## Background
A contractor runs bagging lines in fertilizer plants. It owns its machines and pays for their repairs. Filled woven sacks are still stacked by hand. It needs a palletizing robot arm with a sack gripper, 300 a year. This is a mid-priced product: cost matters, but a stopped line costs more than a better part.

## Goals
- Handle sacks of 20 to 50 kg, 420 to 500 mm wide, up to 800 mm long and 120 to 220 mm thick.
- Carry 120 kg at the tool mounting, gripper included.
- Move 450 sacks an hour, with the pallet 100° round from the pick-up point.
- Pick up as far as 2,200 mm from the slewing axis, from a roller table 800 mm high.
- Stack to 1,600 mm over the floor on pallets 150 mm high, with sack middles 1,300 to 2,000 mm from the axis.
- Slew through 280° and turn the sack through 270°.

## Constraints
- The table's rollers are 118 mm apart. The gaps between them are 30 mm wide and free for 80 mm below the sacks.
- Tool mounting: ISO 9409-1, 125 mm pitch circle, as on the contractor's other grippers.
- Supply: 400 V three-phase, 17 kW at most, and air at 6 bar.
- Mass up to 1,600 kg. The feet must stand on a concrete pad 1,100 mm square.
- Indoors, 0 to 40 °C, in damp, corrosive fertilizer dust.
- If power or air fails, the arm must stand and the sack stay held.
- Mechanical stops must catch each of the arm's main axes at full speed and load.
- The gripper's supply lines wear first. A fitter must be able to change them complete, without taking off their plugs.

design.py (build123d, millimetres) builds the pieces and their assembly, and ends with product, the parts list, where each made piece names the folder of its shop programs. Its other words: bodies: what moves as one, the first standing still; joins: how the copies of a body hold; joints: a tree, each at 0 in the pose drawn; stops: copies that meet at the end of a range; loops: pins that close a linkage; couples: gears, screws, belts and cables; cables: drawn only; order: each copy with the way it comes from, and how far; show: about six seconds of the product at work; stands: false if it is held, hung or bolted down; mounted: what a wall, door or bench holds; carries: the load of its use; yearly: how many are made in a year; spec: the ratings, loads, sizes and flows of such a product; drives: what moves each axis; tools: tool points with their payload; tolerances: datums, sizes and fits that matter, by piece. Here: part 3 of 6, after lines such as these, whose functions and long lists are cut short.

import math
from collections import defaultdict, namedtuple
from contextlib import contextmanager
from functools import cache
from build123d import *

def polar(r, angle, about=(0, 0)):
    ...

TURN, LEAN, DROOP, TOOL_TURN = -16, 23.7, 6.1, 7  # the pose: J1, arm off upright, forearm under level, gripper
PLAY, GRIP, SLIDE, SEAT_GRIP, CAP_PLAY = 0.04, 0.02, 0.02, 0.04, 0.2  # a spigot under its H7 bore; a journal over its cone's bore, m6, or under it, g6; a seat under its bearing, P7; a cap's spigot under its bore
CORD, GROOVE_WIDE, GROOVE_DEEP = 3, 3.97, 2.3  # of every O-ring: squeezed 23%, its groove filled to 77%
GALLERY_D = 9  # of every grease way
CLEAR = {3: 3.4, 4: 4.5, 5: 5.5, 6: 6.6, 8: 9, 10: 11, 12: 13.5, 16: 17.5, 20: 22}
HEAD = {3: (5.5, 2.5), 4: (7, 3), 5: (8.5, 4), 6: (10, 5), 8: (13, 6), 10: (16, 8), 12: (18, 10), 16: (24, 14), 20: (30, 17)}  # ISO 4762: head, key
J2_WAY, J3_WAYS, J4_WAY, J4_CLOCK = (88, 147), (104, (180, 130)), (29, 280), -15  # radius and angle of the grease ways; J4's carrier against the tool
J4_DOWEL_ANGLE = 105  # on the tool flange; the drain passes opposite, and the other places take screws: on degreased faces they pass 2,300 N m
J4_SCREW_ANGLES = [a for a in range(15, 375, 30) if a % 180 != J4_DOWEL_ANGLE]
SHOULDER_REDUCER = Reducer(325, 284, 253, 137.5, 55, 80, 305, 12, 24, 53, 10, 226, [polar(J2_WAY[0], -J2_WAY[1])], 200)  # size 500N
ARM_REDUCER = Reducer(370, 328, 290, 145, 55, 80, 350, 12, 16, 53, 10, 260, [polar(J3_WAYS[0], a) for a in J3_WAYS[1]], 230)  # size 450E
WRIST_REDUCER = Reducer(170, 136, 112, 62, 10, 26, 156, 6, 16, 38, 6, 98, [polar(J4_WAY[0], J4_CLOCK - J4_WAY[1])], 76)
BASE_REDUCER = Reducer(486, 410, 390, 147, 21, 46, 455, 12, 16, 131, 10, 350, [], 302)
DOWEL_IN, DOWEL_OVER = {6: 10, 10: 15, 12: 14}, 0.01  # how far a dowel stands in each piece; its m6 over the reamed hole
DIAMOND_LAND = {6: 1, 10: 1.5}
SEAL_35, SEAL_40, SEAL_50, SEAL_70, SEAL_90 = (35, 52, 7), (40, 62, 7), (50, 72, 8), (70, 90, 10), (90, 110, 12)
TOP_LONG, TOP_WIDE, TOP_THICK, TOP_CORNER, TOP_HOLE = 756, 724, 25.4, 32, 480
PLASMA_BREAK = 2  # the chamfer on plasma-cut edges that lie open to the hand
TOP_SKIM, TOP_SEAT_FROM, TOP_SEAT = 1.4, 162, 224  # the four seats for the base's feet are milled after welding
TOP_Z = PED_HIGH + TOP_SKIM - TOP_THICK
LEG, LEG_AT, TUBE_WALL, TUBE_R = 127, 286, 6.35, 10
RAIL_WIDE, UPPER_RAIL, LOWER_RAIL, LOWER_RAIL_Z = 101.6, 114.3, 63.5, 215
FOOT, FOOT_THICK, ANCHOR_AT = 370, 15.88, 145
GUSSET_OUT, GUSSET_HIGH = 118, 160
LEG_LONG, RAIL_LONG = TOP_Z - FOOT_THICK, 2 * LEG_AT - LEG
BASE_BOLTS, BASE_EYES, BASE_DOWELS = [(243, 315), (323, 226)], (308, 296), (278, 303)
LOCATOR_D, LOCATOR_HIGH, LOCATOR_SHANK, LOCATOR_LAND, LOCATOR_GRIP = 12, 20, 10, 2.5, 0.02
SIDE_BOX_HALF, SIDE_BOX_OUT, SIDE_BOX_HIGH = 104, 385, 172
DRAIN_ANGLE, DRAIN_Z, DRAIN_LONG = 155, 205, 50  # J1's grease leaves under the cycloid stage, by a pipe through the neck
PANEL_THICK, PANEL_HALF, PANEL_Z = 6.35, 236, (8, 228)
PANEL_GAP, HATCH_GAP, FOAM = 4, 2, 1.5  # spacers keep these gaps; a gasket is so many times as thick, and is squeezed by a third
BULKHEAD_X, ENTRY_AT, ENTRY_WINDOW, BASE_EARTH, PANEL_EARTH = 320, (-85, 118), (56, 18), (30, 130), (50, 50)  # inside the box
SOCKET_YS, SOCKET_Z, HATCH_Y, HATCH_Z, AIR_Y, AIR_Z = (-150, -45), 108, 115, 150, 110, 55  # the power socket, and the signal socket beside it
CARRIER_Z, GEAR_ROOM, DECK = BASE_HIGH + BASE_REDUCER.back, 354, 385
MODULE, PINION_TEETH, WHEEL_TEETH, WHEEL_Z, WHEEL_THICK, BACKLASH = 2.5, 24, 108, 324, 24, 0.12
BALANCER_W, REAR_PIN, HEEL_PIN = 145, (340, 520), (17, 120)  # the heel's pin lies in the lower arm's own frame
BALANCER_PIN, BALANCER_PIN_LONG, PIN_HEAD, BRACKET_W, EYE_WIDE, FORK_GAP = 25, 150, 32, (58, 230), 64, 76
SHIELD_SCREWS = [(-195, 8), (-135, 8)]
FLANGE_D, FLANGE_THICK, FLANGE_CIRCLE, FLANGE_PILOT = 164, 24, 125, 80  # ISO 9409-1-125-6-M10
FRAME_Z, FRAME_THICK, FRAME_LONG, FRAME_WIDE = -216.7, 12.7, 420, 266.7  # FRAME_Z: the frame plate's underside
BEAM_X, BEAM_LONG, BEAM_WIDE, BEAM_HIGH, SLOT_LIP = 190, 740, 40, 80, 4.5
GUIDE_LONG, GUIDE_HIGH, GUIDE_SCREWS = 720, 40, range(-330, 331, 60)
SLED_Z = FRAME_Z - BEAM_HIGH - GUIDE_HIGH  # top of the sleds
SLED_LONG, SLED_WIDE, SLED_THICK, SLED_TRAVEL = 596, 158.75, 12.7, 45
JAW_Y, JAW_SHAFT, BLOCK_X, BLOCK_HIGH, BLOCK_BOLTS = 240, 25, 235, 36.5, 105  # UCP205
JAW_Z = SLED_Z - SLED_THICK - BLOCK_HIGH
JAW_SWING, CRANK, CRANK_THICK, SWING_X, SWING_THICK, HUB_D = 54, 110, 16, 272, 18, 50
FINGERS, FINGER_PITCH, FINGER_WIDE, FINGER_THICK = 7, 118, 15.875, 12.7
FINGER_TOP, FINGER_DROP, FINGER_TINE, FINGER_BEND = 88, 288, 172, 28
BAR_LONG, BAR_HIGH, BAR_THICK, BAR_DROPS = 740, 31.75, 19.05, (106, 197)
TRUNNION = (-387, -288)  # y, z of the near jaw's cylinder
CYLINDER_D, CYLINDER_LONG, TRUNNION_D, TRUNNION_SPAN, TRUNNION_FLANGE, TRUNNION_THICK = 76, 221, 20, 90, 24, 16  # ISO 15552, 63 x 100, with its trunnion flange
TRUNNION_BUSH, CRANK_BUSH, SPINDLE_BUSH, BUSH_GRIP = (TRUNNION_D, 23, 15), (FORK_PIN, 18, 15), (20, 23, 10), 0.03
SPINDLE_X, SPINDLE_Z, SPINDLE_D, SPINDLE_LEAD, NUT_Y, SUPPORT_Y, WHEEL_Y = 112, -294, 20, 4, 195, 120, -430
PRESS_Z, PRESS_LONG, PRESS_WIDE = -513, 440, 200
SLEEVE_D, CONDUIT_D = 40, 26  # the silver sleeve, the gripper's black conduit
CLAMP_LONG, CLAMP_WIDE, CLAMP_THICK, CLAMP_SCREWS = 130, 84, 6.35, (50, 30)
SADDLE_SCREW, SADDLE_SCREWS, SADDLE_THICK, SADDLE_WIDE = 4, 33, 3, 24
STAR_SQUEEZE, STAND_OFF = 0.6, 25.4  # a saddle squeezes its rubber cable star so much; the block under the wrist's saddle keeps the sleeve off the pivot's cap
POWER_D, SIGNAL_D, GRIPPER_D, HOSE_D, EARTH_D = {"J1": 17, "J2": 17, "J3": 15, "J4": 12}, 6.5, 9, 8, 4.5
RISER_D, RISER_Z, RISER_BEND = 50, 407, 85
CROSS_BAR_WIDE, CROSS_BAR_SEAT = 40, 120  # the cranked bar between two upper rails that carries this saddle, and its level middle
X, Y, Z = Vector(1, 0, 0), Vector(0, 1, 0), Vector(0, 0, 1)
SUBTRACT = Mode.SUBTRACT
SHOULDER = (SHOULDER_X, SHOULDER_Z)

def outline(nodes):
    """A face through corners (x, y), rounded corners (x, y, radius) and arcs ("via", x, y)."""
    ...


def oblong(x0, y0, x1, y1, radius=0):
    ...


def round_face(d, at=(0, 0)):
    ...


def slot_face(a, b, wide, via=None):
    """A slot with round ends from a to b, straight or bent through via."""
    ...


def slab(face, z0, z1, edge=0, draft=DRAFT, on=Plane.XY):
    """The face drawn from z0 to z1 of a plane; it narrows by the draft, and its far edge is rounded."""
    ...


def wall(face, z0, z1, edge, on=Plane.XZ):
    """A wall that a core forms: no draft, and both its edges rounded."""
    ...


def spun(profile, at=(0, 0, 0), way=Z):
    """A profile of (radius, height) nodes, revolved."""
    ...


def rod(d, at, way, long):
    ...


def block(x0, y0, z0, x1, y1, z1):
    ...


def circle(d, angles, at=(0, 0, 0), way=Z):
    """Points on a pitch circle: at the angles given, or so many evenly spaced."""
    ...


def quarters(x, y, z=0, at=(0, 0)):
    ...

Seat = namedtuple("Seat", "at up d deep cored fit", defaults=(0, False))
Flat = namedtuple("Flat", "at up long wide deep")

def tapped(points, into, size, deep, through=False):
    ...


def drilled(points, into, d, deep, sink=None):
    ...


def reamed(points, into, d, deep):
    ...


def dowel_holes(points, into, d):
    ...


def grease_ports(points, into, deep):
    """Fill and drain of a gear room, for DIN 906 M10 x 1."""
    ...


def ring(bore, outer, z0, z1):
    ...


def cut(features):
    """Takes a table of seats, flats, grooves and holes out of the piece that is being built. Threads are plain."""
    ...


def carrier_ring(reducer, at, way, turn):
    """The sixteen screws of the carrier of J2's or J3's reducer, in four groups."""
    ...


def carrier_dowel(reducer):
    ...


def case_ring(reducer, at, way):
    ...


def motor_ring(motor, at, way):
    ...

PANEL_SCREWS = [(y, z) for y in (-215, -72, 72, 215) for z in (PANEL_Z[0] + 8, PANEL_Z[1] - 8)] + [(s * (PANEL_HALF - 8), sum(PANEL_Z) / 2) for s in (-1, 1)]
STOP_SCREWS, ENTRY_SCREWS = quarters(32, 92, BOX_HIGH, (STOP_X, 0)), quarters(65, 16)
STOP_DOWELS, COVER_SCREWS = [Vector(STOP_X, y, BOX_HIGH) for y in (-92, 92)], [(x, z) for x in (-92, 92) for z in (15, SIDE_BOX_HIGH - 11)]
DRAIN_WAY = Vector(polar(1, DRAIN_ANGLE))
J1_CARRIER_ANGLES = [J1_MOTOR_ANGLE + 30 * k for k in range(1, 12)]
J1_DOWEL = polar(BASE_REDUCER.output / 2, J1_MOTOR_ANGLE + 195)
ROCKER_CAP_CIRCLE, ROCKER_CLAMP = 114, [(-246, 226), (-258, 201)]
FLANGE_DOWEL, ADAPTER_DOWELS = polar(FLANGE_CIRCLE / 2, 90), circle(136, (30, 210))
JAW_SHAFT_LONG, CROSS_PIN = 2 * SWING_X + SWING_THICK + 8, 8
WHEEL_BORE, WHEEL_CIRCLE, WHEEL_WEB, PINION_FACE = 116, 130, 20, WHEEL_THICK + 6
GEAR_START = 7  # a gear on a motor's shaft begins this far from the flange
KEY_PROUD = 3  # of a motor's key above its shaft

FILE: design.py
# ---------------------------------------------------------------- plates: an outline, a thickness, windows and holes
Plate = namedtuple("Plate", "nodes thick holes windows broken", defaults=({}, (), ()))  # broken: the ways that the faces look whose cut edges are chamfered


def plate(piece):
    with BuildPart() as part:
        extrude(outline(piece.nodes), piece.thick, dir=Z)
        for window in piece.windows:
            extrude(window_face(window), piece.thick, dir=Z, mode=SUBTRACT)
        for up in piece.broken:
            chamfer(part.faces().sort_by(Axis((0, 0, 0), up))[-1].edges(), PLASMA_BREAK)
        if piece.holes:
            cut(piece.holes)
    return part.part


def window_face(window):
    """A window is (diameter, middle), or an outline."""
    return round_face(*window) if isinstance(window, tuple) else outline(window)


def corners(x0, y0, x1, y1, radius=0):
    return [(x, y, radius) if radius else (x, y) for x, y in ((x0, y0), (x1, y0), (x1, y1), (x0, y1))]


def bores(d, points):
    return [(d, tuple(p)[:2]) for p in points]


def saddle_holes(at, angle, thick, apart=SADDLE_SCREWS):
    return tapped([(*polar(s * apart, angle + 90, at), thick) for s in (-1, 1)], -Z, SADDLE_SCREW, thick, True)


SHEET, HATCH_THICK, PANEL_SPACER, HATCH_SPACER = 4.76, 3.04, (6.4, 10, PANEL_GAP), (4.3, 7, HATCH_GAP)
SHIELD_GROMMET, HOSE_GROMMET, HOSE_HOLES = (34, 40, SHEET), (24, 30, FRAME_THICK), [(-88, -50), (-88, 50)]  # bore, hole, wall

TOP = Plate([(sx * x, sy * y) for sx, sy, flip in ((1, 1, 1), (-1, 1, -1), (-1, -1, 1), (1, -1, -1))
             for x, y in ((TOP_LONG / 2, TOP_WIDE / 2 - TOP_CORNER), (TOP_LONG / 2 - TOP_CORNER, TOP_WIDE / 2))[::flip]], TOP_THICK,
            {**{f"seat {k + 1}": Flat(p, Z, TOP_SEAT, TOP_SEAT, TOP_SKIM) for k, p in enumerate(quarters(TOP_SEAT_FROM + TOP_SEAT / 2, TOP_SEAT_FROM + TOP_SEAT / 2, TOP_THICK - TOP_SKIM))},
             "bolts": tapped([p for at in BASE_BOLTS for p in quarters(*at, TOP_THICK - TOP_SKIM)], -Z, 20, TOP_THICK - TOP_SKIM, True),
             "dowels": dowel_holes(quarters(*BASE_DOWELS, TOP_THICK - TOP_SKIM)[::2], -Z, LOCATOR_SHANK),
             "tooling holes": drilled(quarters(125, 300, TOP_THICK), -Z, 9, TOP_THICK)}, [(TOP_HOLE, (0, 0))], (-Z, Z))  # the base covers the tooling holes
ANCHORS = [(ANCHOR_AT, ANCHOR_AT), (-ANCHOR_AT, ANCHOR_AT), (ANCHOR_AT, -ANCHOR_AT)]
FOOT_PLATE = Plate(corners(-FOOT / 2, -FOOT / 2, FOOT / 2, FOOT / 2, 10), FOOT_THICK, {"anchors": drilled([(*p, FOOT_THICK) for p in ANCHORS], -Z, 18, FOOT_THICK)})
GUSSET = Plate([(0, 0), (GUSSET_OUT - 6, 0), (GUSSET_OUT - 6, 22), (16, GUSSET_HIGH), (0, GUSSET_HIGH)], FOOT_THICK)
CROSS_BAR_HALF = [(CROSS_BAR_SEAT / 2, 0, 20), (LEG_AT - RAIL_WIDE / 2, TOP_Z - UPPER_RAIL / 2 - RISER_Z)]  # its middle line, from the saddle up to a rail
CROSS_BAR_LINE = [(-x, *rest) for x, *rest in CROSS_BAR_HALF[::-1]] + CROSS_BAR_HALF
CROSS_BAR = Plate([(x, y - s * CROSS_BAR_WIDE / 2, *r) for s in (1, -1) for x, y, *r in CROSS_BAR_LINE[::s]], CLAMP_THICK,
                  {"saddle": saddle_holes((0, 0), 90, CLAMP_THICK, SADDLE_SCREWS + (RISER_D - SLEEVE_D) / 2)})
SOCKET_SCREWS, HATCH_SCREWS, BOARD_SCREWS = [p for y in SOCKET_YS for p in quarters(35, 74, 0, (y, SOCKET_Z))], quarters(78, 32), quarters(50, 17)
HATCH_OUTLINE, HATCH_WINDOW = corners(-86, -40, 86, 40, 6), corners(-66, -27, 66, 27, 4)
PANEL = Plate(corners(-PANEL_HALF, PANEL_Z[0], PANEL_HALF, PANEL_Z[1], 6), PANEL_THICK,
              {"socket screws": tapped([p + Z * PANEL_THICK for p in SOCKET_SCREWS], -Z, 5, PANEL_THICK, True),
               "hatch screws": tapped([p + Vector(HATCH_Y, HATCH_Z, PANEL_THICK) for p in HATCH_SCREWS], -Z, 4, PANEL_THICK, True),
               "earth screw": tapped([(*PANEL_EARTH, 0)], Z, 6, PANEL_THICK, True)},
              [*[corners(y - 36, SOCKET_Z - 58, y + 36, SOCKET_Z + 58, 3) for y in SOCKET_YS], [(x + HATCH_Y, z + HATCH_Z, r) for x, z, r in HATCH_WINDOW], (16.4, (AIR_Y, AIR_Z)), *bores(CLEAR[6], PANEL_SCREWS)])
GASKET = Plate(PANEL.nodes, FOAM * PANEL_GAP, {}, [corners(-220, PANEL_Z[0] + 16, 220, PANEL_Z[1] - 16, 8), *bores(PANEL_SPACER[1], PANEL_SCREWS)])
HATCH_GASKET = Plate(HATCH_OUTLINE, FOAM * HATCH_GAP, {}, [HATCH_WINDOW, *bores(HATCH_SPACER[1], HATCH_SCREWS)])
HATCH = Plate(HATCH_OUTLINE, HATCH_THICK, {"standoffs": tapped([p + Z * HATCH_THICK for p in BOARD_SCREWS], -Z, 3, HATCH_THICK, True)}, bores(CLEAR[4], HATCH_SCREWS))
SIDE_COVER = Plate(corners(2 - SIDE_BOX_HALF, 8, SIDE_BOX_HALF - 2, SIDE_BOX_HIGH - 2, 8), HATCH_THICK, {}, bores(CLEAR[5], COVER_SCREWS))
BOARD_PLUG, BOARD_CELL, CELL_PEGS = (-30, 0), (-12, 9), [(2.75, 6), (49.23, -6)]  # the pegs of a holder for one AA cell, from its plus pin
BOARD = Plate(corners(-55, -22, 55, 22), 1.6, {}, bores(3.2, BOARD_SCREWS) + bores(2.64, [(BOARD_CELL[0] + x, BOARD_CELL[1] + y) for x, y in CELL_PEGS]))
CLAMP_PLATE = Plate(corners(-CLAMP_LONG / 2, -CLAMP_WIDE / 2, CLAMP_LONG / 2, CLAMP_WIDE / 2, 6), CLAMP_THICK, {"saddle": saddle_holes((0, 0), 0, CLAMP_THICK)},
                    bores(CLEAR[6], [(s * CLAMP_SCREWS[0], s * CLAMP_SCREWS[1]) for s in (-1, 1)]))
ROCKER_SADDLE, ROCKER_SADDLE_ANGLE = (-247, 322), 40
ROCKER_PLATE = Plate([(-272, 184, 6), (-240, 184, 6), (-228, 280, 6), (-200, 306, 6), (-258, 376, 6), (-292, 346, 6), (-268, 300, 10)], CLAMP_THICK,
                     {"saddle": saddle_holes(ROCKER_SADDLE, ROCKER_SADDLE_ANGLE, CLAMP_THICK)}, bores(CLEAR[6], ROCKER_CLAMP))
HOLDER_SCREWS, HOLDER_SADDLE = [(-150, -22), (-150, 22)], (-400, 0)
HOLDER = Plate(corners(-436, -38, -138, 38, 6), SHEET, {"saddle": saddle_holes(HOLDER_SADDLE, 0, SHEET, SADDLE_SCREWS - (SLEEVE_D - CONDUIT_D) / 2)}, bores(CLEAR[8], HOLDER_SCREWS))
BEAM_SCREWS, SUPPORT_SCREWS, PRESS_SCREWS, VALVE_AT = (-105, -62, 62, 105), 17, quarters(21, 15), (-132, -98)
VALVE_SCREWS = [(VALVE_AT[0] + s * 20, VALVE_AT[1] + s * 20) for s in (-1, 1)]
FRAME = Plate(corners(-FRAME_LONG / 2, -FRAME_WIDE / 2, FRAME_LONG / 2, FRAME_WIDE / 2), FRAME_THICK,
              {"flange": drilled(circle(FLANGE_CIRCLE, 6, Z * FRAME_THICK), -Z, CLEAR[10], FRAME_THICK), "dowel": drilled([(*FLANGE_DOWEL, FRAME_THICK)], -Z, 10.1, FRAME_THICK),
               "adapter": reamed([p + Z * FRAME_THICK for p in ADAPTER_DOWELS], -Z, 6, FRAME_THICK),
               "beams": drilled([(s * BEAM_X, y, FRAME_THICK) for s in (-1, 1) for y in BEAM_SCREWS], -Z, CLEAR[8], FRAME_THICK),
               "supports": drilled([(SPINDLE_X + s * SUPPORT_SCREWS, t * SUPPORT_Y, FRAME_THICK) for s in (-1, 1) for t in (-1, 1)], -Z, CLEAR[8], FRAME_THICK),
               "press": drilled([p + Z * FRAME_THICK for p in PRESS_SCREWS], -Z, CLEAR[6], FRAME_THICK, (11, 7)),
               "holder": tapped([(*p, FRAME_THICK) for p in HOLDER_SCREWS], -Z, 8, FRAME_THICK, True), "valves": tapped([(*p, FRAME_THICK) for p in VALVE_SCREWS], -Z, 5, FRAME_THICK, True),
               "hoses": drilled([(*p, FRAME_THICK) for p in HOSE_HOLES], -Z, HOSE_GROMMET[1], FRAME_THICK)})
TRUNNION_X, TRUNNION_FEET, NUT_SCREWS = TRUNNION_SPAN / 2 + 0.2, (-64, -20), 15
SLED = Plate(corners(-SLED_LONG / 2, -SLED_WIDE / 2, SLED_LONG / 2, SLED_WIDE / 2), SLED_THICK,  # y from its jaw's shaft, inward
             {"carriages": drilled([p for s in (-1, 1) for p in quarters(17.5, 17.5, SLED_THICK, (s * BEAM_X, 0))], -Z, CLEAR[6], SLED_THICK),
              "blocks": tapped(quarters(BLOCK_X, BLOCK_BOLTS / 2, SLED_THICK), -Z, 10, SLED_THICK, True),
              "trunnions": drilled([(s * (TRUNNION_X + TRUNNION_THICK / 2), y, SLED_THICK) for s in (-1, 1) for y in TRUNNION_FEET], -Z, CLEAR[8], SLED_THICK),
              "nut": drilled([(t * SPINDLE_X + s * NUT_SCREWS, JAW_Y - NUT_Y, SLED_THICK) for s in (-1, 1) for t in (-1, 1)], -Z, CLEAR[6], SLED_THICK)},
             [corners(-13, -52, 13, 52, 8)])
TRUNNION_AT = (TRUNNION[0] + JAW_Y, TRUNNION[1] - SLED_Z)
TRUNNION_PLATE = Plate([(-78, 0), (-8, 0), (-8, 24, 6), (TRUNNION_AT[0] - 24, TRUNNION_AT[1] + 32, 20), (TRUNNION_AT[0] - 24, TRUNNION_AT[1] - 26, 18)], TRUNNION_THICK,
                       {"trunnion": reamed([(*TRUNNION_AT, TRUNNION_THICK)], -Z, TRUNNION_BUSH[1] - BUSH_GRIP, TRUNNION_THICK), "feet": tapped([(y, 0, TRUNNION_THICK / 2) for y in TRUNNION_FEET], Y, 8, 15)})
BAR_BACK = FINGER_THICK / 2 + BAR_THICK
SWING_ARM = Plate([(HUB_D / 2, -14, 12), (HUB_D / 2, HUB_D / 2, 24), (-HUB_D / 2, HUB_D / 2, 24), (-HUB_D / 2, -14, 14), (-BAR_BACK - 26, -70, 30), (-BAR_BACK - 16, -216, 5), (-BAR_BACK, -216, 3), (-BAR_BACK, -74, 16)], SWING_THICK,
                  {"shaft": reamed([Z * SWING_THICK], -Z, JAW_SHAFT, SWING_THICK), "pin": reamed([(-HUB_D / 2, 0, SWING_THICK / 2)], X, CROSS_PIN, HUB_D),
                   "bars": drilled([(-BAR_BACK - 28, -drop, SWING_THICK / 2) for drop in BAR_DROPS], X, CLEAR[8], 28, (14, 14))})
CRANK_SET = JAW_SWING / 2  # the crank leans this far outward when its jaw is shut
CRANK_PIN = polar(CRANK, 90 + CRANK_SET)
CRANK_SHAPE = Plate([(HUB_D / 2, -HUB_D / 2, 24), (HUB_D / 2, 12, 20), (*polar(26, 45 + CRANK_SET, CRANK_PIN), 15), (*polar(26, 135 + CRANK_SET, CRANK_PIN), 15), (-HUB_D / 2, 12, 14), (-HUB_D / 2, -HUB_D / 2, 24)], CRANK_THICK,
                    {"shaft": reamed([Z * CRANK_THICK], -Z, JAW_SHAFT, CRANK_THICK), "pivot": reamed([(*CRANK_PIN, CRANK_THICK)], -Z, CRANK_BUSH[1] - BUSH_GRIP, CRANK_THICK),
                     "pin": reamed([(-HUB_D / 2, 0, CRANK_THICK / 2)], X, CROSS_PIN, HUB_D)})
SUPPORT_THICK, SUPPORT_HIGH, BUSH_FLANGE = 24, FRAME_Z - SPINDLE_Z, 1.5
SUPPORT = Plate([(-28, SUPPORT_HIGH), (-28, -24, 20), (28, -24, 20), (28, SUPPORT_HIGH)], SUPPORT_THICK,
                {"spindle": reamed([Z * SUPPORT_THICK], -Z, SPINDLE_BUSH[1] - BUSH_GRIP, SUPPORT_THICK), "screws": tapped([(s * SUPPORT_SCREWS, SUPPORT_HIGH, SUPPORT_THICK / 2) for s in (-1, 1)], -Y, 8, 22),
                 "lock": tapped([(-28, 0, SUPPORT_THICK - 7)], X, 6, 18, True)})  # a wing screw here keeps the width as it is set
BARREL_AT, BARREL_LONG, BARREL_D, NEEDLE, NEEDLE_SUNK = 140, 315, 100, (25, 37, 30), 0.5  # RNA 6904, two in each eye; the collars bear on the eye, and not on them
BARREL_EYE = Plate([("via", -31, 0), (0, -31), (BARREL_AT - 16, -22, 10), (BARREL_AT - 16, -48, 3), (BARREL_AT, -48, 2), (BARREL_AT, 48, 2), (BARREL_AT - 16, 48, 3), (BARREL_AT - 16, 22, 10), (0, 31)], EYE_WIDE,
                   {"bearings": Seat((0, 0, 0), Z, NEEDLE[1] - SEAT_GRIP, EYE_WIDE, 0, True), "nipple": tapped([(-31, 0, EYE_WIDE / 2)], X, 6, 13, True),
                    "screws": drilled([(BARREL_AT, s * 39, EYE_WIDE / 2) for s in (-1, 1)], -X, CLEAR[8], 16)})
SADDLE_BLOCK = Plate(corners(-STAND_OFF / 2, -SADDLE_SCREWS - 7, STAND_OFF / 2, SADDLE_SCREWS + 7), STAND_OFF, {"screws": drilled([(0, s * SADDLE_SCREWS, STAND_OFF) for s in (-1, 1)], -Z, CLEAR[SADDLE_SCREW], STAND_OFF)})
FINGER_XS = [FINGER_PITCH * (k - FINGERS // 2) for k in range(FINGERS)]
BAR = Plate(corners(-BAR_LONG / 2, -BAR_HIGH / 2, BAR_LONG / 2, BAR_HIGH / 2), BAR_THICK,
            {"fingers": drilled([(x, 0, BAR_THICK) for x in FINGER_XS], -Z, CLEAR[6], BAR_THICK), "arms": tapped([(s * SWING_X, 0, BAR_THICK) for s in (-1, 1)], -Z, 8, BAR_THICK, True)})


def make_saddle_block():
    return plate(SADDLE_BLOCK)


def make_pedestal_top():
    return plate(TOP)


def make_foot():
    return plate(FOOT_PLATE)


def make_gusset():
    return plate(GUSSET)


def make_cross_bar():
    return plate(CROSS_BAR)


def make_panel():
    return plate(PANEL)


def make_gasket():
    return plate(GASKET)


def make_hatch_gasket():
    return plate(HATCH_GASKET)


def make_hatch():
    return plate(HATCH)


def make_side_cover():
    return plate(SIDE_COVER)


def make_battery_board():
    return plate(BOARD)


def make_clamp_plate():
    return plate(CLAMP_PLATE)


def make_rocker_plate():
    return plate(ROCKER_PLATE)


def make_holder():
    return plate(HOLDER)


def make_frame_plate():
    return plate(FRAME)


def make_sled():
    return plate(SLED)


def make_trunnion_plate():
    return plate(TRUNNION_PLATE)


def make_swing_arm():
    return plate(SWING_ARM)


def make_crank():
    return plate(CRANK_SHAPE)


def make_support():
    return plate(SUPPORT)


def make_barrel_eye():
    return plate(BARREL_EYE)


def make_finger_bar():
    return plate(BAR)


# ---------------------------------------------------------------- sections
def tube(wide, high, long, vent):
    with BuildPart() as part:
        with BuildSketch():
            RectangleRounded(wide, high, TUBE_R)
            RectangleRounded(wide - 2 * TUBE_WALL, high - 2 * TUBE_WALL, TUBE_R - TUBE_WALL, mode=SUBTRACT)
        extrude(amount=long)
        cut({"vent": vent})
    return part.part


LEG_VENT, UPPER_VENT, LOWER_VENT = (drilled([(0, -high / 2, at)], Y, 6, TUBE_WALL) for high, at in ((LEG, 60), (UPPER_RAIL, RAIL_LONG / 2), (LOWER_RAIL, RAIL_LONG / 2)))


def make_leg():
    return tube(LEG, LEG, LEG_LONG, LEG_VENT)


def make_upper_rail():
    return tube(RAIL_WIDE, UPPER_RAIL, RAIL_LONG, UPPER_VENT)


def make_lower_rail():
    return tube(RAIL_WIDE, LOWER_RAIL, RAIL_LONG, LOWER_VENT)


def beam_section():
    """The 40 x 80 profile with six slots of 8: its outline, and its hollows."""
    def slot(middle, out):
        across = Vector(-out.Y, out.X)
        half = [(4, 0), (4, SLOT_LIP), (9, SLOT_LIP), (9, 7), (4.5, 13)]
        return [tuple(middle + across * s * a - out * deep)[:2] for s, row in ((-1, half), (1, half[::-1])) for a, deep in row]

    x, y = BEAM_WIDE / 2, BEAM_HIGH / 2
    rim = [(x, -y), *slot(Vector(x, -20), X), *slot(Vector(x, 20), X), (x, y), *slot(Vector(0, y), Y), (-x, y), *slot(Vector(-x, 20), -X), *slot(Vector(-x, -20), -X), (-x, -y), *slot(Vector(0, -y), -Y)]
    return rim, [corners(-16, -8, 16, 8), *[[polar(3.4, a, (0, at)) for a in range(0, 360, 30)] for at in (-20, 20)]]


def make_beam():
    rim, hollows = beam_section()
    return plate(Plate(rim, BEAM_LONG, {}, hollows))


def bent(path, thick, radius, z0, z1):
    """A strip along a polyline of its middle, bent round an inside radius, from z0 to z1."""
    sides = ([], [])
    for k, p in enumerate(map(Vector, path)):
        ways = [(Vector(b) - Vector(a)).normalized() for a, b in zip(path[max(k - 1, 0):k + 1], path[max(k, 1):k + 2])]
        normal = sum((Vector(-w.Y, w.X) for w in ways), Vector()).normalized()
        turn = ways[0].cross(ways[-1]).Z
        for s, nodes in zip((1, -1), sides):
            at = p + normal * (s * thick / 2 / normal.dot(Vector(-ways[0].Y, ways[0].X)))
            nodes.append((at.X, at.Y, radius + thick * (s * turn < 0)) if abs(turn) > 1e-9 else (at.X, at.Y))
    return slab(outline(sides[0] + sides[1][::-1]), z0, z1, 0, 0)


FINGER_CHAMFER = 3  # round the tine's tip, so that no corner tears a sack
FINGER_HOLES = {"screws": tapped([(-FINGER_THICK / 2, -drop, 0) for drop in BAR_DROPS], X, 6, FINGER_THICK, True)}


def make_finger():
    with BuildPart() as finger:
        add(bent([(0, -FINGER_TOP), (0, -FINGER_DROP), (FINGER_TINE, -FINGER_DROP)], FINGER_THICK, FINGER_BEND - FINGER_THICK / 2, -FINGER_WIDE / 2, FINGER_WIDE / 2))
        chamfer(finger.faces().sort_by(Axis.X)[-1].edges(), FINGER_CHAMFER)
        cut(FINGER_HOLES)
    return finger.part


# a bent sheet: the line of its middle in the xy plane, its width along z, its holes; slot: a hole that is open to the last flange's edge, and how wide
Bent = namedtuple("Bent", "path thick z0 z1 holes slot", defaults=(None,))
BEND_R, SHEET_CORNER, GUARD_RISE, GUARD_SADDLE = 5, 8, 47, -150
GUARD_RAMP = Vector(-42, SHEET / 2), Vector(-92, GUARD_RISE + SHEET / 2)
RAMP_UP = (GUARD_RAMP[1] - GUARD_RAMP[0]).normalized()
GUARD = Bent([(18, SHEET / 2), *[(p.X, p.Y) for p in GUARD_RAMP], (-168, GUARD_RISE + SHEET / 2)], SHEET, -42, 42,
             {"screws": drilled([(0, 0, z) for z in (-22, 22)], Y, CLEAR[8], SHEET), "saddle": tapped([(GUARD_SADDLE, GUARD_RISE, s * SADDLE_SCREWS) for s in (-1, 1)], Y, SADDLE_SCREW, SHEET, True),
              "ties": drilled([GUARD_RAMP[0] + RAMP_UP * along - RAMP_UP.cross(Z) * SHEET / 2 + Z * z for along in (25, 43) for z in (-18, 18)], RAMP_UP.cross(Z), 6, SHEET)})
SHIELD_TOP, SHIELD_SADDLE, SHIELD_GLAND, SHIELD_HOLE, COUPLING_Z = 296, (-105, 70), (-255, 38), (-145, 168), 170
SHIELD = Bent([(SHEET / 2, -12), (SHEET / 2, SHIELD_TOP - SHEET / 2), (66, SHIELD_TOP - SHEET / 2)], SHEET, -305, -66,
              {"coupling": tapped([(0, COUPLING_Z, SHIELD_GLAND[0] + s * (SADDLE_SCREWS - (SLEEVE_D - CONDUIT_D) / 2)) for s in (-1, 1)], X, SADDLE_SCREW, SHEET, True),
               "screws": drilled([(0, z, x) for x, z in SHIELD_SCREWS], X, CLEAR[8], SHEET), "saddle": tapped([(0, SHIELD_SADDLE[1] + s * SADDLE_SCREWS, SHIELD_SADDLE[0]) for s in (-1, 1)], X, SADDLE_SCREW, SHEET, True),
               "gland": drilled([(SHIELD_GLAND[1], SHIELD_TOP, SHIELD_GLAND[0])], -Y, 25.4, SHEET), "J4 leads": drilled([(0, SHIELD_HOLE[1], SHIELD_HOLE[0])], X, SHIELD_GROMMET[1], SHEET)},
              ("gland", 12))  # with the gland lifted out of its hole, the gripper's lead and hose leave sideways, so the conduit comes off with their plugs on
SUNK_HEAD, SUNK = 13.44, 0.2  # ISO 10642 M6; the heads lie under the face that meets the sack
PRESS_PLATE = Bent([(-PRESS_WIDE / 2, 20), (-PRESS_WIDE / 2 + 22, -SHEET / 2), (PRESS_WIDE / 2 - 22, -SHEET / 2), (PRESS_WIDE / 2, 20)], SHEET, -PRESS_LONG / 2, PRESS_LONG / 2,
                   {"screws": drilled([(p.Y, -SHEET, p.X) for p in PRESS_SCREWS], Y, CLEAR[6], SHEET)._replace(cone=SUNK_HEAD + 2 * SUNK)})


def folded(piece):
    with BuildPart() as part:
        add(bent(piece.path, piece.thick, BEND_R, piece.z0, piece.z1))
        fillet([part.edges().sort_by_distance((*end, z))[0] for end in (piece.path[0], piece.path[-1]) for z in (piece.z0, piece.z1)], SHEET_CORNER)
        cut(piece.holes)
        if piece.slot:
            hole, half = piece.holes[piece.slot[0]].points[0], piece.slot[1] / 2
            add(block(hole.X, hole.Y, hole.Z - half, piece.path[-1][0], hole.Y - piece.thick, hole.Z + half), mode=SUBTRACT)
    return part.part


def make_harness_guard():
    return folded(GUARD)


def make_shield():
    return folded(SHIELD)


def make_press_plate():
    return folded(PRESS_PLATE)


# ---------------------------------------------------------------- standard parts
def built(adding, taking=(), holes=None):
    with BuildPart() as part:
        add(list(adding))
        if taking:
            add(list(taking), mode=SUBTRACT)
        if holes:
            cut(holes)
    return part.part


def hexagon(flats, z0, z1):
    return slab(outline([polar(flats / math.sqrt(3), a) for a in range(0, 360, 60)]), z0, z1, 0, 0)


@cache
def make_screw(d, long):
    """ISO 4762."""
    r, tip = HEAD[d][0] / 2, min(0.6, 0.12 * d)
    return built([spun([(0, -long), (d / 2 - tip, -long), (d / 2, tip - long), (d / 2, 0), (r, 0), (r, 0.9 * d), (r - 0.09 * d, d), (0, d)])], [hexagon(HEAD[d][1], 0.45 * d, d)])


def make_bolt(d, long, flats, high):
    """ISO 4017."""
    return built([hexagon(flats, 0, high), rod(d, (0, 0, 0), -Z, long)])


@cache
def make_button_screw(d, long):
    """ISO 7380."""
    return built([spun([(0, -long), (d / 2, -long), (d / 2, 0), (0.875 * d, 0), ("via", 0.7 * d, 0.37 * d), (0.42 * d, 0.55 * d), (0, 0.55 * d)])], [hexagon(2 * d / 3, 0.2 * d, d)])


def make_sunk_screw(d, long):
    """ISO 10642."""
    return built([spun([(0, -long), (0.4 * d, -long), (d / 2, 0.1 * d - long), (d / 2, (d - SUNK_HEAD) / 2), (SUNK_HEAD / 2, 0), (0, 0)])], [hexagon(2 * d / 3, -0.44 * d, 0)])


@cache
def make_set_screw(d, long):
    return built([spun([(0, -long), (0.4 * d, -long), (d / 2, 0.1 * d - long), (d / 2, 0), (0, 0)])], [hexagon(d / 2, -d / 2, 0)])


def make_nut(d, flats, high):
    return built([hexagon(flats, 0, high)], [rod(d, (0, 0, 0), Z, high)])


def make_dowel(d, long):
    r = (d + DOWEL_OVER) / 2
    return built([spun([(0, 0), (0.4 * d, 0), (r, 0.1 * d), (r, long - 0.1 * d), (0.4 * d, long), (0, long)])])


def diamond_flanks(r, land, high):
    """What is ground off a pin's head, to leave two lands that look along y."""
    return [slab(outline([(s * land / 2, -r), (s * 2 * r, -r), (s * 2 * r, r), (s * land / 2, r), (s * 0.7 * r, 0)]), 0, high, 0, 0) for s in (-1, 1)]


@cache
def make_diamond_dowel(d):
    """Its round half is pressed in, under z = 0."""
    r, shank, half, tip = (d - PLAY) / 2, (d + LOCATOR_GRIP) / 2, DOWEL_IN[d], 0.1 * d
    return built([spun([(0, -half), (0.4 * d, -half), (shank, tip - half), (shank, 0), (r, 0), (r, half - 3 * tip), (r - tip, half), (0, half)])], diamond_flanks(r, DIAMOND_LAND[d], half))


def make_locating_pin(diamond=False):
    """Its shank is pressed in up to the head, which stands on z = 0."""
    r, shank, deep = (LOCATOR_D - PLAY) / 2, (LOCATOR_SHANK + LOCATOR_GRIP) / 2, DOWEL_IN[LOCATOR_SHANK]
    flanks = diamond_flanks(r, LOCATOR_LAND, LOCATOR_HIGH)
    return built([spun([(0, -deep), (shank - 1, -deep), (shank, 1 - deep), (shank, 0), (r, 0), (r, LOCATOR_HIGH - 7), (r - 2, LOCATOR_HIGH), (0, LOCATOR_HIGH)])], flanks * diamond)


SPRING_PIN_WALL, SPRING_PIN_CHAMFER, SPRING_PIN_SLOT = 1.5, 1.8, 0.96


def make_cross_pin():
    """ISO 8752, drawn as it sits; free, it is 8.8 across. Its slot faces -y."""
    with BuildPart() as pin:
        with Locations((0, 0, -HUB_D / 2)):
            Cylinder(CROSS_PIN / 2, HUB_D)
            chamfer(pin.edges().filter_by(GeomType.CIRCLE), SPRING_PIN_CHAMFER, 0.5 * SPRING_PIN_WALL)
            Cylinder(CROSS_PIN / 2 - SPRING_PIN_WALL, HUB_D, mode=SUBTRACT)
        with Locations((0, -CROSS_PIN / 2, -HUB_D / 2)):
            Box(SPRING_PIN_SLOT, CROSS_PIN, HUB_D, mode=SUBTRACT)
    return pin.part


def make_ring(bore, outer, long):
    return built([ring(bore, outer, 0, long)])


def make_plug():
    """DIN 906 M10 x 1; it seals in its thread, whose taper isn't drawn."""
    return built([rod(10, (0, 0, 0), -Z, 8)], [hexagon(5, -4, 0)])


def make_drain_pipe():
    """An extension piece M10 x 1, male and female."""
    return built([hexagon(14, 0, DRAIN_LONG), rod(10, (0, 0, 0), -Z, 7)], [rod(6, -Z * 7, Z, DRAIN_LONG), rod(10, Z * DRAIN_LONG, -Z, 11)])


def make_nipple():
    """DIN 71412 A, M6."""
    return built([hexagon(7, 0, 3), spun([(0, -5.5), (3, -5.5), (3, 3), (2.2, 4), (2.2, 5.5), ("via", 3.2, 7.8), (2, 10), (0, 10)])], [rod(2, -Z * 5.5, Z, 13)])


def make_buffer(b):
    """Its steel base lies on z = 0, with the stud under it."""
    return built([spun([(0, -b.long), (b.stud / 2, -b.long), (b.stud / 2, 0), (b.d / 2, 0), (b.d / 2, b.high, 3), (0, b.high)])])


def make_o_ring(bore):
    return built([Solid.make_torus((bore + CORD) / 2, CORD / 2)])


def make_grommet(bore, hole, thick):
    """The wall that it sits in reaches from z = 0 to thick."""
    return built([ring(bore, hole, 0, thick), ring(bore, hole + 8, -2.2, 0), ring(bore, hole + 8, thick, thick + 2.2)])


def make_lock_nut():
    """ISO 7040 M12."""
    return built([hexagon(18, 0, 10.8), spun([(0, 10.8), (8.4, 10.8), (8.4, 14.4, 1.3), (0, 14.4)])], [rod(12, (0, 0, 0), Z, 15)])


def make_wing_screw():
    """DIN 316 M6 x 20."""
    wings = outline([(-5, 1), (5, 1), (16.5, 8, 4), (16.5, 17, 4), (7, 17, 4), (4, 7), (-4, 7), (-7, 17, 4), (-16.5, 17, 4), (-16.5, 8, 4)])
    return built([spun([(0, -20), (2.4, -20), (3, -19.4), (3, 0), (6.5, 0), (5.5, 8), (0, 8)]), slab(wings, -1.65, 1.65, 0, 0, Plane.XZ)])


TOOTH_WASHER, TERMINAL_THICK, TERMINAL_END = (6.4, 11, 0.7), 1, (26.5, 0, 3.35)


def make_ring_terminal():
    return built([rod(12, (0, 0, 0), Z, TERMINAL_THICK), block(0, -3, 0, 15, 3, TERMINAL_THICK), rod(6.6, TERMINAL_END, -X, 13.5)], [rod(6.4, (0, 0, 0), Z, TERMINAL_THICK), rod(EARTH_D, TERMINAL_END, -X, 7)])


# The harness: each cable's diameter, in the order in which they leave the sockets. In the cable entry the thick ones have the upper row.
HARNESS = {"J3": POWER_D["J3"], "J3 encoder": SIGNAL_D, "J4": POWER_D["J4"], "J4 encoder": SIGNAL_D, "gripper": GRIPPER_D, "earth": EARTH_D,
           "J1": POWER_D["J1"], "J1 encoder": SIGNAL_D, "J2": POWER_D["J2"], "J2 encoder": SIGNAL_D, "air": HOSE_D}
LEAD_KINDS = {**{axis: f"robot servo cable 4 x {cores} + 2 x 2 x 0.75 mm2, 1000 V, spiral screen" for axis, cores in zip(POWER_D, (6, 6, 4, 1.5))},
              **{f"{axis} encoder": "robot encoder cable 3 x 2 x 0.25 mm2, spiral screen" for axis in POWER_D},
              "gripper": "robot control cable 18 x 0.25 mm2", "earth": "robot single core 6 mm2", "air": f"air hose {HOSE_D} x 5, 10 bar"}
ENTRY_ROWS = ["J2", "J1", "J3", "J4", "gripper"], ["earth", "J1 encoder", "J2 encoder", "J3 encoder", "J4 encoder", "air"]
ENTRY_THICK, ENTRY_HOLES = 17, {name: (pitch * (k - (len(row) - 1) / 2), y) for row, pitch, y in zip(ENTRY_ROWS, (22, 18), (7, -11)) for k, name in enumerate(row)}


def make_cable_entry():
    """A split frame for the 112 x 36 window of a 24-pole connector; each cable is gripped in a slit insert."""
    return built([slab(oblong(-73.5, -29, 73.5, 29, 5), 0, ENTRY_THICK, 2, 0)], [rod(HARNESS[name], (*at, 0), Z, ENTRY_THICK) for name, at in ENTRY_HOLES.items()],
                 {"screws": drilled(ENTRY_SCREWS, Z, CLEAR[5], ENTRY_THICK)})


# Where each cable lies in a saddle, with x away from the saddle's foot: along the arm, on the carousel's stand, and under J1
ARM_STAR = {"earth": (0, 0), **{name: polar(11, a) for name, a in (("J3", 0), ("J3 encoder", 65), ("J4", 125), ("J4 encoder", 180), ("gripper", 235), ("air", 290))}}
DECK_STAR = {name: polar(10, 90 * k) for k, name in enumerate(("J2 encoder", "J1", "J1 encoder", "J2"))}
RISER_STAR = {name: polar(r, a) for name, r, a in (("J3", 5, 45), ("J4 encoder", 19, 25), ("gripper", 19, 55), ("air", 19, 85), ("J2 encoder", 19, 115), ("J1", 15, 160),
                                                   ("J1 encoder", 19, 205), ("J2", 15, 250), ("earth", 10, 305), ("J3 encoder", 19, 310), ("J4", 17, 350))}


def make_cable_star(holes, d=SLEEVE_D):
    """A rubber insert that fills its saddle and grips each cable, along z. The slits by which they go in aren't drawn."""
    half = SADDLE_WIDE / 2
    return built([rod(d + STAR_SQUEEZE, -Z * half, Z, SADDLE_WIDE)], [rod(HARNESS[name], (*at, -half), Z, SADDLE_WIDE) for name, at in holes.items()])


def make_eye_bolt():
    """DIN 580 M16."""
    return built([spun([(0, -27), (8, -27), (8, 0), (17.5, 0), (17.5, 5.4), (4, 12), (0, 12)]), Solid.make_torus(24.5, 7, Plane((0, 0, 30.5), z_dir=Y))])


@cache
def make_seal(bore, outer, wide):
    """DIN 3760; its air side lies on z = 0."""
    r, h = bore / 2, (outer - bore) / 2
    case = [(0.93, 0), (1, 0.1), (1, 0.9), (0.93, 1), (0.76, 1), (0.72, 0.95), (0.72, 0.28)]
    lip = [(0.3, 0.28), (0.3, 0.56), (0.4, 0.66), (0.36, 0.88), (0.23, 0.95), (0, 0.72), (0.205, 0.28), (0.22, 0)]
    return built([spun([(r + a * h, b * wide) for a, b in case] + [(r + a * wide, b * wide) for a, b in lip])])


@cache
def make_outer_ring(b):
    """Of a taper roller bearing; its back lies on z = 0."""
    slope = math.tan(math.radians(b.angle))
    return built([spun([(0.04 - b.apex * slope, 0), (b.outer / 2, 0, 1), (b.outer / 2, b.outer_wide), (0.04 + (b.outer_wide - b.apex) * slope, b.outer_wide)])])


@cache
def make_inner_ring(b):
    """With its rollers; its back lies at the bearing's width."""
    half = math.radians(b.angle - b.lean)
    slope, long = math.tan(math.radians(b.lean) - half), 0.68 * b.inner_wide
    front, low, high = b.wide - b.inner_wide, b.wide - 0.87 * b.inner_wide, b.wide - 0.19 * b.inner_wide
    r_low, r_high = ((z - b.apex) * slope + 0.3 for z in (low, high))
    rib = (r_low + 0.12 * b.roller, r_high + 0.35 * b.roller)
    with BuildPart() as cone:
        add(spun([(b.bore / 2, front), (rib[0], front), (rib[0], low), (r_low, low), (r_high, high), (rib[1], high), (rib[1], b.wide), (b.bore / 2, b.wide, 1)]))
        with Locations(*[Rot(0, 0, 360 * k / b.count) * Pos(0, 0, b.apex) * Rot(0, b.lean, 0) * Pos(0, 0, b.reach) for k in range(b.count)]):
            Cone((b.reach - long / 2) * math.tan(half), (b.reach + long / 2) * math.tan(half), long)
    return cone.part


# A servomotor: its flange's face on z = 0, its shaft along +z, its plugs toward +x. Inside, from the flange back: bearing, stator and rotor, bearing, brake, encoder.
def motor_rooms(m):
    """The bearings' size, the stator's ends, the rear bearing's face and the brake's ends."""
    bearing = (m.shaft, 2.1 * m.shaft, 0.5 * m.shaft)
    brake = (-m.length + 10, -m.length + 10 + 0.25 * m.side)
    rear = brake[1] + 2
    return bearing, (rear + bearing[2] + 0.12 * m.side, -bearing[2] - 0.16 * m.side), rear, brake


def make_motor_housing(m):
    (_, seat, wide), _, rear, brake = motor_rooms(m)
    half, notch = m.side / 2, m.circle / 2 / math.sqrt(2) - 1.2 * m.screw
    body = [p for k in range(4) for p in [(Rot(0, 0, 90 * k) * Pos(x, y)).position for x, y in ((half - 1, notch), (notch + 7, notch), (notch, notch + 7), (notch, half - 1))]]
    room = 0.4 * m.side
    return built([slab(oblong(-half, -half, half, half, m.side / 11), 0, -m.flange, 0, 0), rod(m.spigot - PLAY, (0, 0, 0), Z, m.pilot), slab(outline([(p.X, p.Y) for p in body]), -m.flange, -m.length, 3, 0),
                  slab(round_face(0.6 * m.side), -m.length, -m.length - m.cap, 8, 3)],
                 [rod(m.shaft + 1, Z * m.pilot, -Z, m.length + 10), rod(seat, -Z * 4, -Z, m.length - 14), rod(2 * room, -Z * (wide + 4), -Z, -rear - 2 * wide - 4), rod(2 * room, Z * brake[0], Z, rear - brake[0]),
                  rod(0.48 * m.side, -Z * m.length, -Z, m.cap - 8)],
                 {"screws": drilled(motor_ring(m, (0, 0, 0), Z), -Z, CLEAR[m.screw], m.flange)})


def make_motor_stator(m):
    z0, z1 = motor_rooms(m)[1]
    r, bore, end = 0.4 * m.side, 0.25 * m.side + 0.5, 0.1 * m.side
    return built([spun([(bore, z0), (bore + 3, z0), (bore + 3, z0 - end, 4), (r - 5, z0 - end, 4), (r - 5, z0), (r, z0), (r, z1), (r - 5, z1), (r - 5, z1 + end, 4), (bore + 3, z1 + end, 4), (bore + 3, z1), (bore, z1)])])


def motor_threads(m):
    return {"draw screw": tapped([Z * m.reach], -Z, m.draw, 2.2 * m.draw)}

def make_motor_rotor(m):
    z0, z1 = motor_rooms(m)[1]
    key = slab(slot_face((0, 0.3 * m.reach), (0, 0.85 * m.reach), m.key - PLAY), 0, m.shaft / 2 + KEY_PROUD, 0, 0, Plane.YZ)
    return built([rod(m.shaft, Z * m.reach, -Z, m.reach + m.length + m.cap - 14), rod(0.5 * m.side, Z * z0, Z, z1 - z0), key], (), motor_threads(m))


def make_motor_bearing(m):
    return make_ring(m.shaft + PLAY, *motor_rooms(m)[0][1:])


def make_motor_brake(m):
    z0, z1 = motor_rooms(m)[3]
    return built([ring(m.shaft + 1, 0.76 * m.side, z0, z1)], [ring(0.5 * m.side, m.side, z1 - 14, z1 - 9)])


def make_motor_encoder(m):
    return built([ring(m.shaft + 1, 0.4 * m.side, -m.length - m.cap + 16, -m.length)])


PLUG_OUT, PLUG_LONG, M40 = 22, 70, 1.6  # of an M23 plug; an M40 is so many times as large


@cache
def make_motor_plug(size=1):
    """An angled plug in its socket, standing on z = 0; its cable leaves along +y."""
    shell = [(0, -13), (12, -13, 5), (12, 14), (14.5, 14), (14.5, 36), (13, 36), (13, 56), (10, PLUG_LONG), (0, PLUG_LONG)]
    return built([block(-14 * size, -14 * size, 0, 14 * size, 14 * size, 6), rod(22 * size, (0, 0, 0), Z, size * (PLUG_OUT + 4)), spun([tuple(size * n for n in node) for node in shell], Z * size * PLUG_OUT, Y)])


COUPLING_LONG, COUPLING_D, VALVE_PLUG_LONG, FITTING_LONG = 100, 28, 52, 19


def make_cable_coupling():
    """An M23 plug in its cable socket, along z from its middle. A saddle lies in the waist between its nuts."""
    nut, waist, shoulder = COUPLING_D / 2, CONDUIT_D - COUPLING_D / 2, SADDLE_WIDE / 2 + 0.2
    half = [(9, COUPLING_LONG / 2), (waist, 42), (waist, 28), (nut, 28), (nut, shoulder), (waist, shoulder)]
    return built([spun([(0, -COUPLING_LONG / 2), *[(r, -z) for r, z in half], *half[::-1], (0, COUPLING_LONG / 2)])])


def make_hose_union():
    return built([spun([(HOSE_D / 2, -FITTING_LONG), (7, -FITTING_LONG, 1), (7, FITTING_LONG, 1), (HOSE_D / 2, FITTING_LONG)])])


# A two-stage cycloidal reducer: its carrier's output face on z = 0, its body toward -z.
def reducer_rooms(r):
    """The main bearings' bore, outside and width."""
    return r.carrier - 16, r.carrier + (r.body - r.carrier) * 0.45, r.length / 7


def make_reducer_case(r):
    _, seat, wide = reducer_rooms(r)
    nose = min(r.body, r.circle - HEAD[r.screw][0] - 3)
    baffle = [ring(r.carrier + 2, r.carrier + 10, -r.length - 1, -r.length), ring(r.bore, r.carrier + 10, -r.length - 3, -r.length - 1)] if r in (SHOULDER_REDUCER, ARM_REDUCER) else []
    groove = [ring(r.body - 2 * GROOVE_DEEP, r.outer, reducer_groove(r) - 2, reducer_groove(r) + 2)] * (r is not BASE_REDUCER)
    holes = {"screws": drilled(case_ring(r, -Z * r.front, Z), -Z, CLEAR[r.screw], r.back - r.front), "dowel": drilled([(r.circle / 2, 0, -r.front)], -Z, r.dowel + PLAY / 2, r.back - r.front)}
    return built([ring(r.carrier + 2, r.outer, -r.back, -r.front), ring(r.carrier + 2, nose, -r.front, -min(r.front - 4, 16)), ring(r.carrier + 2, r.body - PLAY, -r.length, -r.back), *baffle],
                 [rod(seat, Z * z, Z, wide) for z in reducer_bearings(r)] + groove, {**holes, **case_ports(r)})


def case_ports(r):
    return {"drain": grease_ports([DRAIN_WAY * (r.body - PLAY) / 2 + Z * (DRAIN_Z - CARRIER_Z)], -DRAIN_WAY, 10)} if r is BASE_REDUCER else {}


def reducer_groove(r):
    """Where the O-ring lies round the body of a solid reducer, which stands in its gear room."""
    return -r.back - 8


def make_reducer_seal(r):
    return make_o_ring(r.body - 5)


def reducer_bearings(r):
    wide = reducer_rooms(r)[2]
    return -min(r.front - 4, 16) - 4 - wide, 4 - r.length


def carrier_holes(r):
    if r is BASE_REDUCER:
        return {"screws": drilled(circle(BASE_REDUCER.output, J1_CARRIER_ANGLES), -Z, CLEAR[16], r.length), "dowel": drilled([J1_DOWEL], -Z, 10 + PLAY / 2, 17)}
    ways = {"grease ways": drilled(r.ways, -Z, GALLERY_D, r.length)}
    if r is WRIST_REDUCER:
        return {"screws": tapped(circle(r.output, [J4_CLOCK - a for a in J4_SCREW_ANGLES]), -Z, 8, 17), "dowel": drilled(circle(r.output, [J4_CLOCK - J4_DOWEL_ANGLE]), -Z, r.dowel + PLAY / 2, 12), **ways}
    return {"screws": tapped(carrier_ring(r, (0, 0, 0), Z, 0), -Z, 12, 24), "dowel": drilled([carrier_dowel(r)], -Z, 10 + PLAY / 2, 17), **ways}


def make_reducer_carrier(r):
    bore, _, wide = reducer_rooms(r)
    grooves = [ring(bore if r is not WRIST_REDUCER else r.carrier - 4, r.outer, z, z + wide) for z in reducer_bearings(r)]
    collar_room = [ring(r.bore - 1, SLEEVE_COLLAR[0] + 1, SLEEVE_COLLAR[1] - 0.05, SLEEVE_COLLAR[2] + 0.05)] * (r is BASE_REDUCER)
    return built([ring(r.bore, r.carrier - PLAY, -r.length, 0)], grooves + collar_room, carrier_holes(r))


def make_reducer_bearing(r):
    bore, seat, wide = reducer_rooms(r)
    return make_ring((bore if r is not WRIST_REDUCER else r.carrier - 4) + PLAY, seat, wide)


BONDED_SEAL = {6: (6.7, 11, 1), 10: (10.7, 16, 1.5)}  # under its screw, so that no grease creeps out along the key


def make_input_gear(r, m, long):
    """It sits on the motor's keyed shaft; the teeth at its far end, beyond the shaft, aren't drawn."""
    deep = m.reach - GEAR_START
    return built([ring(CLEAR[m.draw], r.bore - 3, 0, long)], [rod(m.shaft + PLAY / 2, (0, 0, 0), Z, deep), block(0, -m.key / 2, 0, m.shaft / 2 + KEY_PROUD + 0.3, m.key / 2, deep),
                                                              rod(HEAD[m.draw][0] + 2, Z * (deep + m.draw), Z, long)])


SLEEVE_TOP, SLEEVE_COLLAR = WHEEL_Z - CARRIER_Z, (150, -40, -20)
SLEEVE_HOLES = {"screws": tapped(circle(WHEEL_CIRCLE, 6, Z * SLEEVE_TOP), -Z, 6, SLEEVE_TOP - 1, True)}


def make_input_sleeve():
    """The hollow reducer's input: it carries the centre gear and turns round the guard tube."""
    return built([ring(96, BASE_REDUCER.bore - 0.08, -86, 1), ring(96, *SLEEVE_COLLAR), ring(96, 146, 1, SLEEVE_TOP), ring(96, WHEEL_BORE - PLAY, SLEEVE_TOP, SLEEVE_TOP + 14)], [rod(SEAL_90[1], Z * (SLEEVE_TOP + 2), Z, 12)], SLEEVE_HOLES)


# The gas balancer lies along x from its heel pin, with z along its pins. Nitrogen at 160 bar pushes its rod out with 20 kN.
# It is pinned in empty, when its rod slides by hand, and is then charged by its valve; the same valve vents it before a pin is drawn.
HEEL = polar(math.hypot(*HEEL_PIN), 90 + LEAN + math.degrees(math.atan2(HEEL_PIN[1], HEEL_PIN[0])), SHOULDER)
BALANCER_LONG, BALANCER_ROD, BALANCER_STROKE, PISTON_AT = math.dist(HEEL, REAR_PIN), 40, (-100, 25), 380
BARREL_HOLES = {"screws": tapped([(BARREL_AT, s * 39, 0) for s in (-1, 1)], X, 8, 17)}
VALVE_X, ROD_EYE_HOLES = 250, {"nipple": tapped([X * (BALANCER_LONG + 31)], -X, 6, 13, True)}


def make_balancer_barrel():
    end, half = BARREL_AT + BARREL_LONG, BARREL_D / 2
    return built([wall(oblong(-half - 2, -half - 2, half + 2, half + 2, 14), BARREL_AT, BARREL_AT + 22, 2, Plane.YZ), spun([(0, BARREL_AT + 22), (half, BARREL_AT + 22), (half, end - 22), (half - 4, end - 20), (half - 4, end), (0, end)], way=X)],
                 [rod(76, X * (PISTON_AT + BALANCER_STROKE[0]), X, 20 + BALANCER_STROKE[1] - BALANCER_STROKE[0]), rod(BALANCER_ROD + 0.1, X * PISTON_AT, X, 100), rod(70, X * (BARREL_AT + 30), X, 125),
                  rod(10, (VALVE_X, -half - 2, 0), Y, 20), rod(20, (VALVE_X, 2 - half, 0), -Y, 3)], BARREL_HOLES)


def make_balancer_valve():
    """A charging valve G 1/8 under its cap."""
    return built([rod(10, (0, 0, 0), -Z, 9), hexagon(14, 0, 8), spun([(0, 8), (5.5, 8), (5.5, 22, 2), (0, 22)])])


def make_balancer_rod():
    eye = X * BALANCER_LONG
    return built([rod(75.9, X * PISTON_AT, X, 20), rod(BALANCER_ROD, X * PISTON_AT, X, BALANCER_LONG - PISTON_AT - 22), rod(62, eye - Z * EYE_WIDE / 2, Z, EYE_WIDE)], [rod(NEEDLE[1] - SEAT_GRIP, eye - Z * EYE_WIDE / 2, Z, EYE_WIDE)], ROD_EYE_HOLES)


def make_bellows():
    """It folds as the rod runs in, and is drawn at one length."""
    start = BARREL_AT + BARREL_LONG
    folds = [(44 - k * 1.2 - 9 * (k % 2), start + 10 * k) for k in range(15)]
    return built([spun(folds + [(BALANCER_ROD / 2 + 0.5, start + 140), *[(r - 3, x) for r, x in folds[-2::-1] if r - 3 > 21.5]], way=X)])


def make_bellows_clip():
    """The bright band that holds the bellows on the barrel's neck."""
    end, neck = BARREL_AT + BARREL_LONG, BARREL_D / 2 - 4
    return built([spun(corners(neck, end - 12, neck + 0.8, end), way=X), block(end - 12, neck + 0.4, -8, end, neck + 7, 8)])


def make_socket():
    """The 48 B housing on the panel, with its two locking levers."""
    levers = [wall(outline([(s * 40, 6), (s * 78, 4), (s * 80, 22, 4), (s * 62, 48, 4), (s * 48, 44, 4), (s * 58, 22)]), t * 46 - 1.5, t * 46 + 1.5, 0.5, Plane.YZ) for s in (-1, 1) for t in (-1, 1)]
    return built([slab(oblong(-45, -82, 45, 82, 6), 0, 5, 0, 0), slab(oblong(-45, -66, 45, 66, 8), 0, 30, 0, 0), *levers], [block(-36, -58, 0, 36, 58, 14)], {"screws": drilled(quarters(35, 74, 5), -Z, CLEAR[5], 5)})


def make_hood():
    shell = wall(outline([(-65, 30), (65, 30), (65, 70, 10), (42, 130, 10), (-42, 130, 10), (-65, 70, 10)]), -44, 44, 6, Plane.YZ)
    return built([shell])


def make_hood_gland():
    return built([hexagon(50, 130, 138), spun([(0, 138), (23, 138), (23, 156, 6), (0, 156)])])


def make_gland(thread, flats, bore, long):
    """A bulkhead fitting for a hose or a conduit; its thread points to -z."""
    return built([hexagon(flats, 0, 8), rod(thread, (0, 0, 0), -Z, 12), rod(flats - 2, Z * 8, Z, long - 8)], [rod(bore, -Z * 12, Z, long + 12)])


def make_standoff():
    return built([hexagon(5.5, 0, 8), rod(3, (0, 0, 0), -Z, 3)], [rod(3, Z * 8, -Z, 6.5)])


@cache
def make_saddle(d):
    """A two-hole saddle over a sleeve that runs along x."""
    r, reach, t = d / 2, d / 2 + SADDLE_SCREWS - SLEEVE_D / 2, SADDLE_THICK
    arch = [(-reach - 7, 0), (-r, 0), (-r, r), ("via", 0, d), (r, r), (r, 0), (reach + 7, 0), (reach + 7, t), (r + t, t), (r + t, r), ("via", 0, d + t), (-r - t, r), (-r - t, t), (-reach - 7, t)]
    return built([slab(outline(arch), -SADDLE_WIDE / 2, SADDLE_WIDE / 2, 0, 0, Plane.YZ)], [rod(CLEAR[SADDLE_SCREW], Y * s * reach, Z, t) for s in (-1, 1)])


def make_anchor():
    """The stud goes 125 into the concrete; only what stands above the floor is drawn."""
    return built([rod(16, (0, 0, 0), Z, 90)])


@cache
def make_slot_nut(d):
    """It lies along x; its shoulders bear on the slot's lips at z = 0."""
    section = [(-3.9, 1.2), (-3.9, 0), (-6.75, 0), (-6.75, -4), (-4.5, -6.4), (4.5, -6.4), (6.75, -4), (6.75, 0), (3.9, 0), (3.9, 1.2)]
    return built([slab(outline(section), -11, 11, 0, 0, Plane.YZ)], [rod(d, Z * 2, -Z, 9)])


def make_end_cap():
    return built([slab(oblong(-BEAM_WIDE / 2, -BEAM_HIGH / 2, BEAM_WIDE / 2, BEAM_HIGH / 2, 2), 0, 4, 1, 0), block(-16, -8.02, -10, 16, 8.02, 0)])


GUIDE_SECTION = [(-11.5, 0), (11.5, 0), (11.5, 8), (8.3, 11), (8.3, 14), (11.5, 17), (11.5, 22), (-11.5, 22), (-11.5, 17), (-8.3, 14), (-8.3, 11), (-11.5, 8)]
CARRIAGE_HOLES = {"screws": tapped(quarters(17.5, 17.5, GUIDE_HIGH), -Z, 6, 9)}


def make_guide_rail():
    return built([slab(outline(GUIDE_SECTION), -GUIDE_LONG / 2, GUIDE_LONG / 2, 0, 0, Plane.YZ)], (), {"screws": drilled([(x, 0, 22) for x in GUIDE_SCREWS], -Z, 7, 22, (11, 9))})


def make_carriage():
    return built([block(-42, -24, 5.5, 42, 24, GUIDE_HIGH - 1), block(-29, -24, 5.5, 29, 24, GUIDE_HIGH)], [slab(outline([(y + math.copysign(0.05, y), z + 0.05 * (z > 20)) for y, z in GUIDE_SECTION]), -50, 50, 0, 0, Plane.YZ)], CARRIAGE_HOLES)


BLOCK_FOOT, BLOCK_WASHER = 15, (10.5, 20, 2)


def make_block_housing():
    """Its foot on z = 0, its shaft along y."""
    foot = slab(oblong(-70, -19, 70, 19, 12), 0, BLOCK_FOOT, 2, 0)
    arch = wall(outline([(-44, 10), (44, 10), (34.5, BLOCK_HIGH), ("via", 0, 71), (-34.5, BLOCK_HIGH)]), -13.5, 13.5, 3)
    return built([foot, arch], [rod(33.8, (0, -20, BLOCK_HIGH), Y, 40), *[rod(46, (0, s * 8.5, BLOCK_HIGH), Y * s, 6) for s in (-1, 1)], *[rod(13, X * s * BLOCK_BOLTS / 2, Z, BLOCK_FOOT) for s in (-1, 1)]])


BLOCK_RING_HOLES = {"set screw": tapped([(0, -17, BLOCK_HIGH + 17)], -Z, 6, 5, True)}


def make_block_ring():
    return built([spun([(JAW_SHAFT / 2, -21.5), (16.85, -21.5), (16.85, 14.3), (JAW_SHAFT / 2, 14.3)], Z * BLOCK_HIGH, Y)], (), BLOCK_RING_HOLES)


# A jaw cylinder, 63 x 100, lies along x from its trunnions, which run along z; drawn with its rod out.
JAW_PIN = (-JAW_Y + CRANK * math.sin(math.radians(CRANK_SET)), JAW_Z + CRANK * math.cos(math.radians(CRANK_SET)))
CYLINDER_REACH = math.dist(TRUNNION, JAW_PIN)
CYLINDER_STROKE = CYLINDER_REACH - math.dist(TRUNNION, (-2 * JAW_Y - JAW_PIN[0], JAW_PIN[1]))
CYLINDER_BACK, PISTON_FRONT = -TRUNNION_FLANGE / 2 - CYLINDER_LONG, -TRUNNION_FLANGE / 2 - 46
CYLINDER_PORTS = (-TRUNNION_FLANGE / 2 - 17, CYLINDER_BACK + 17)
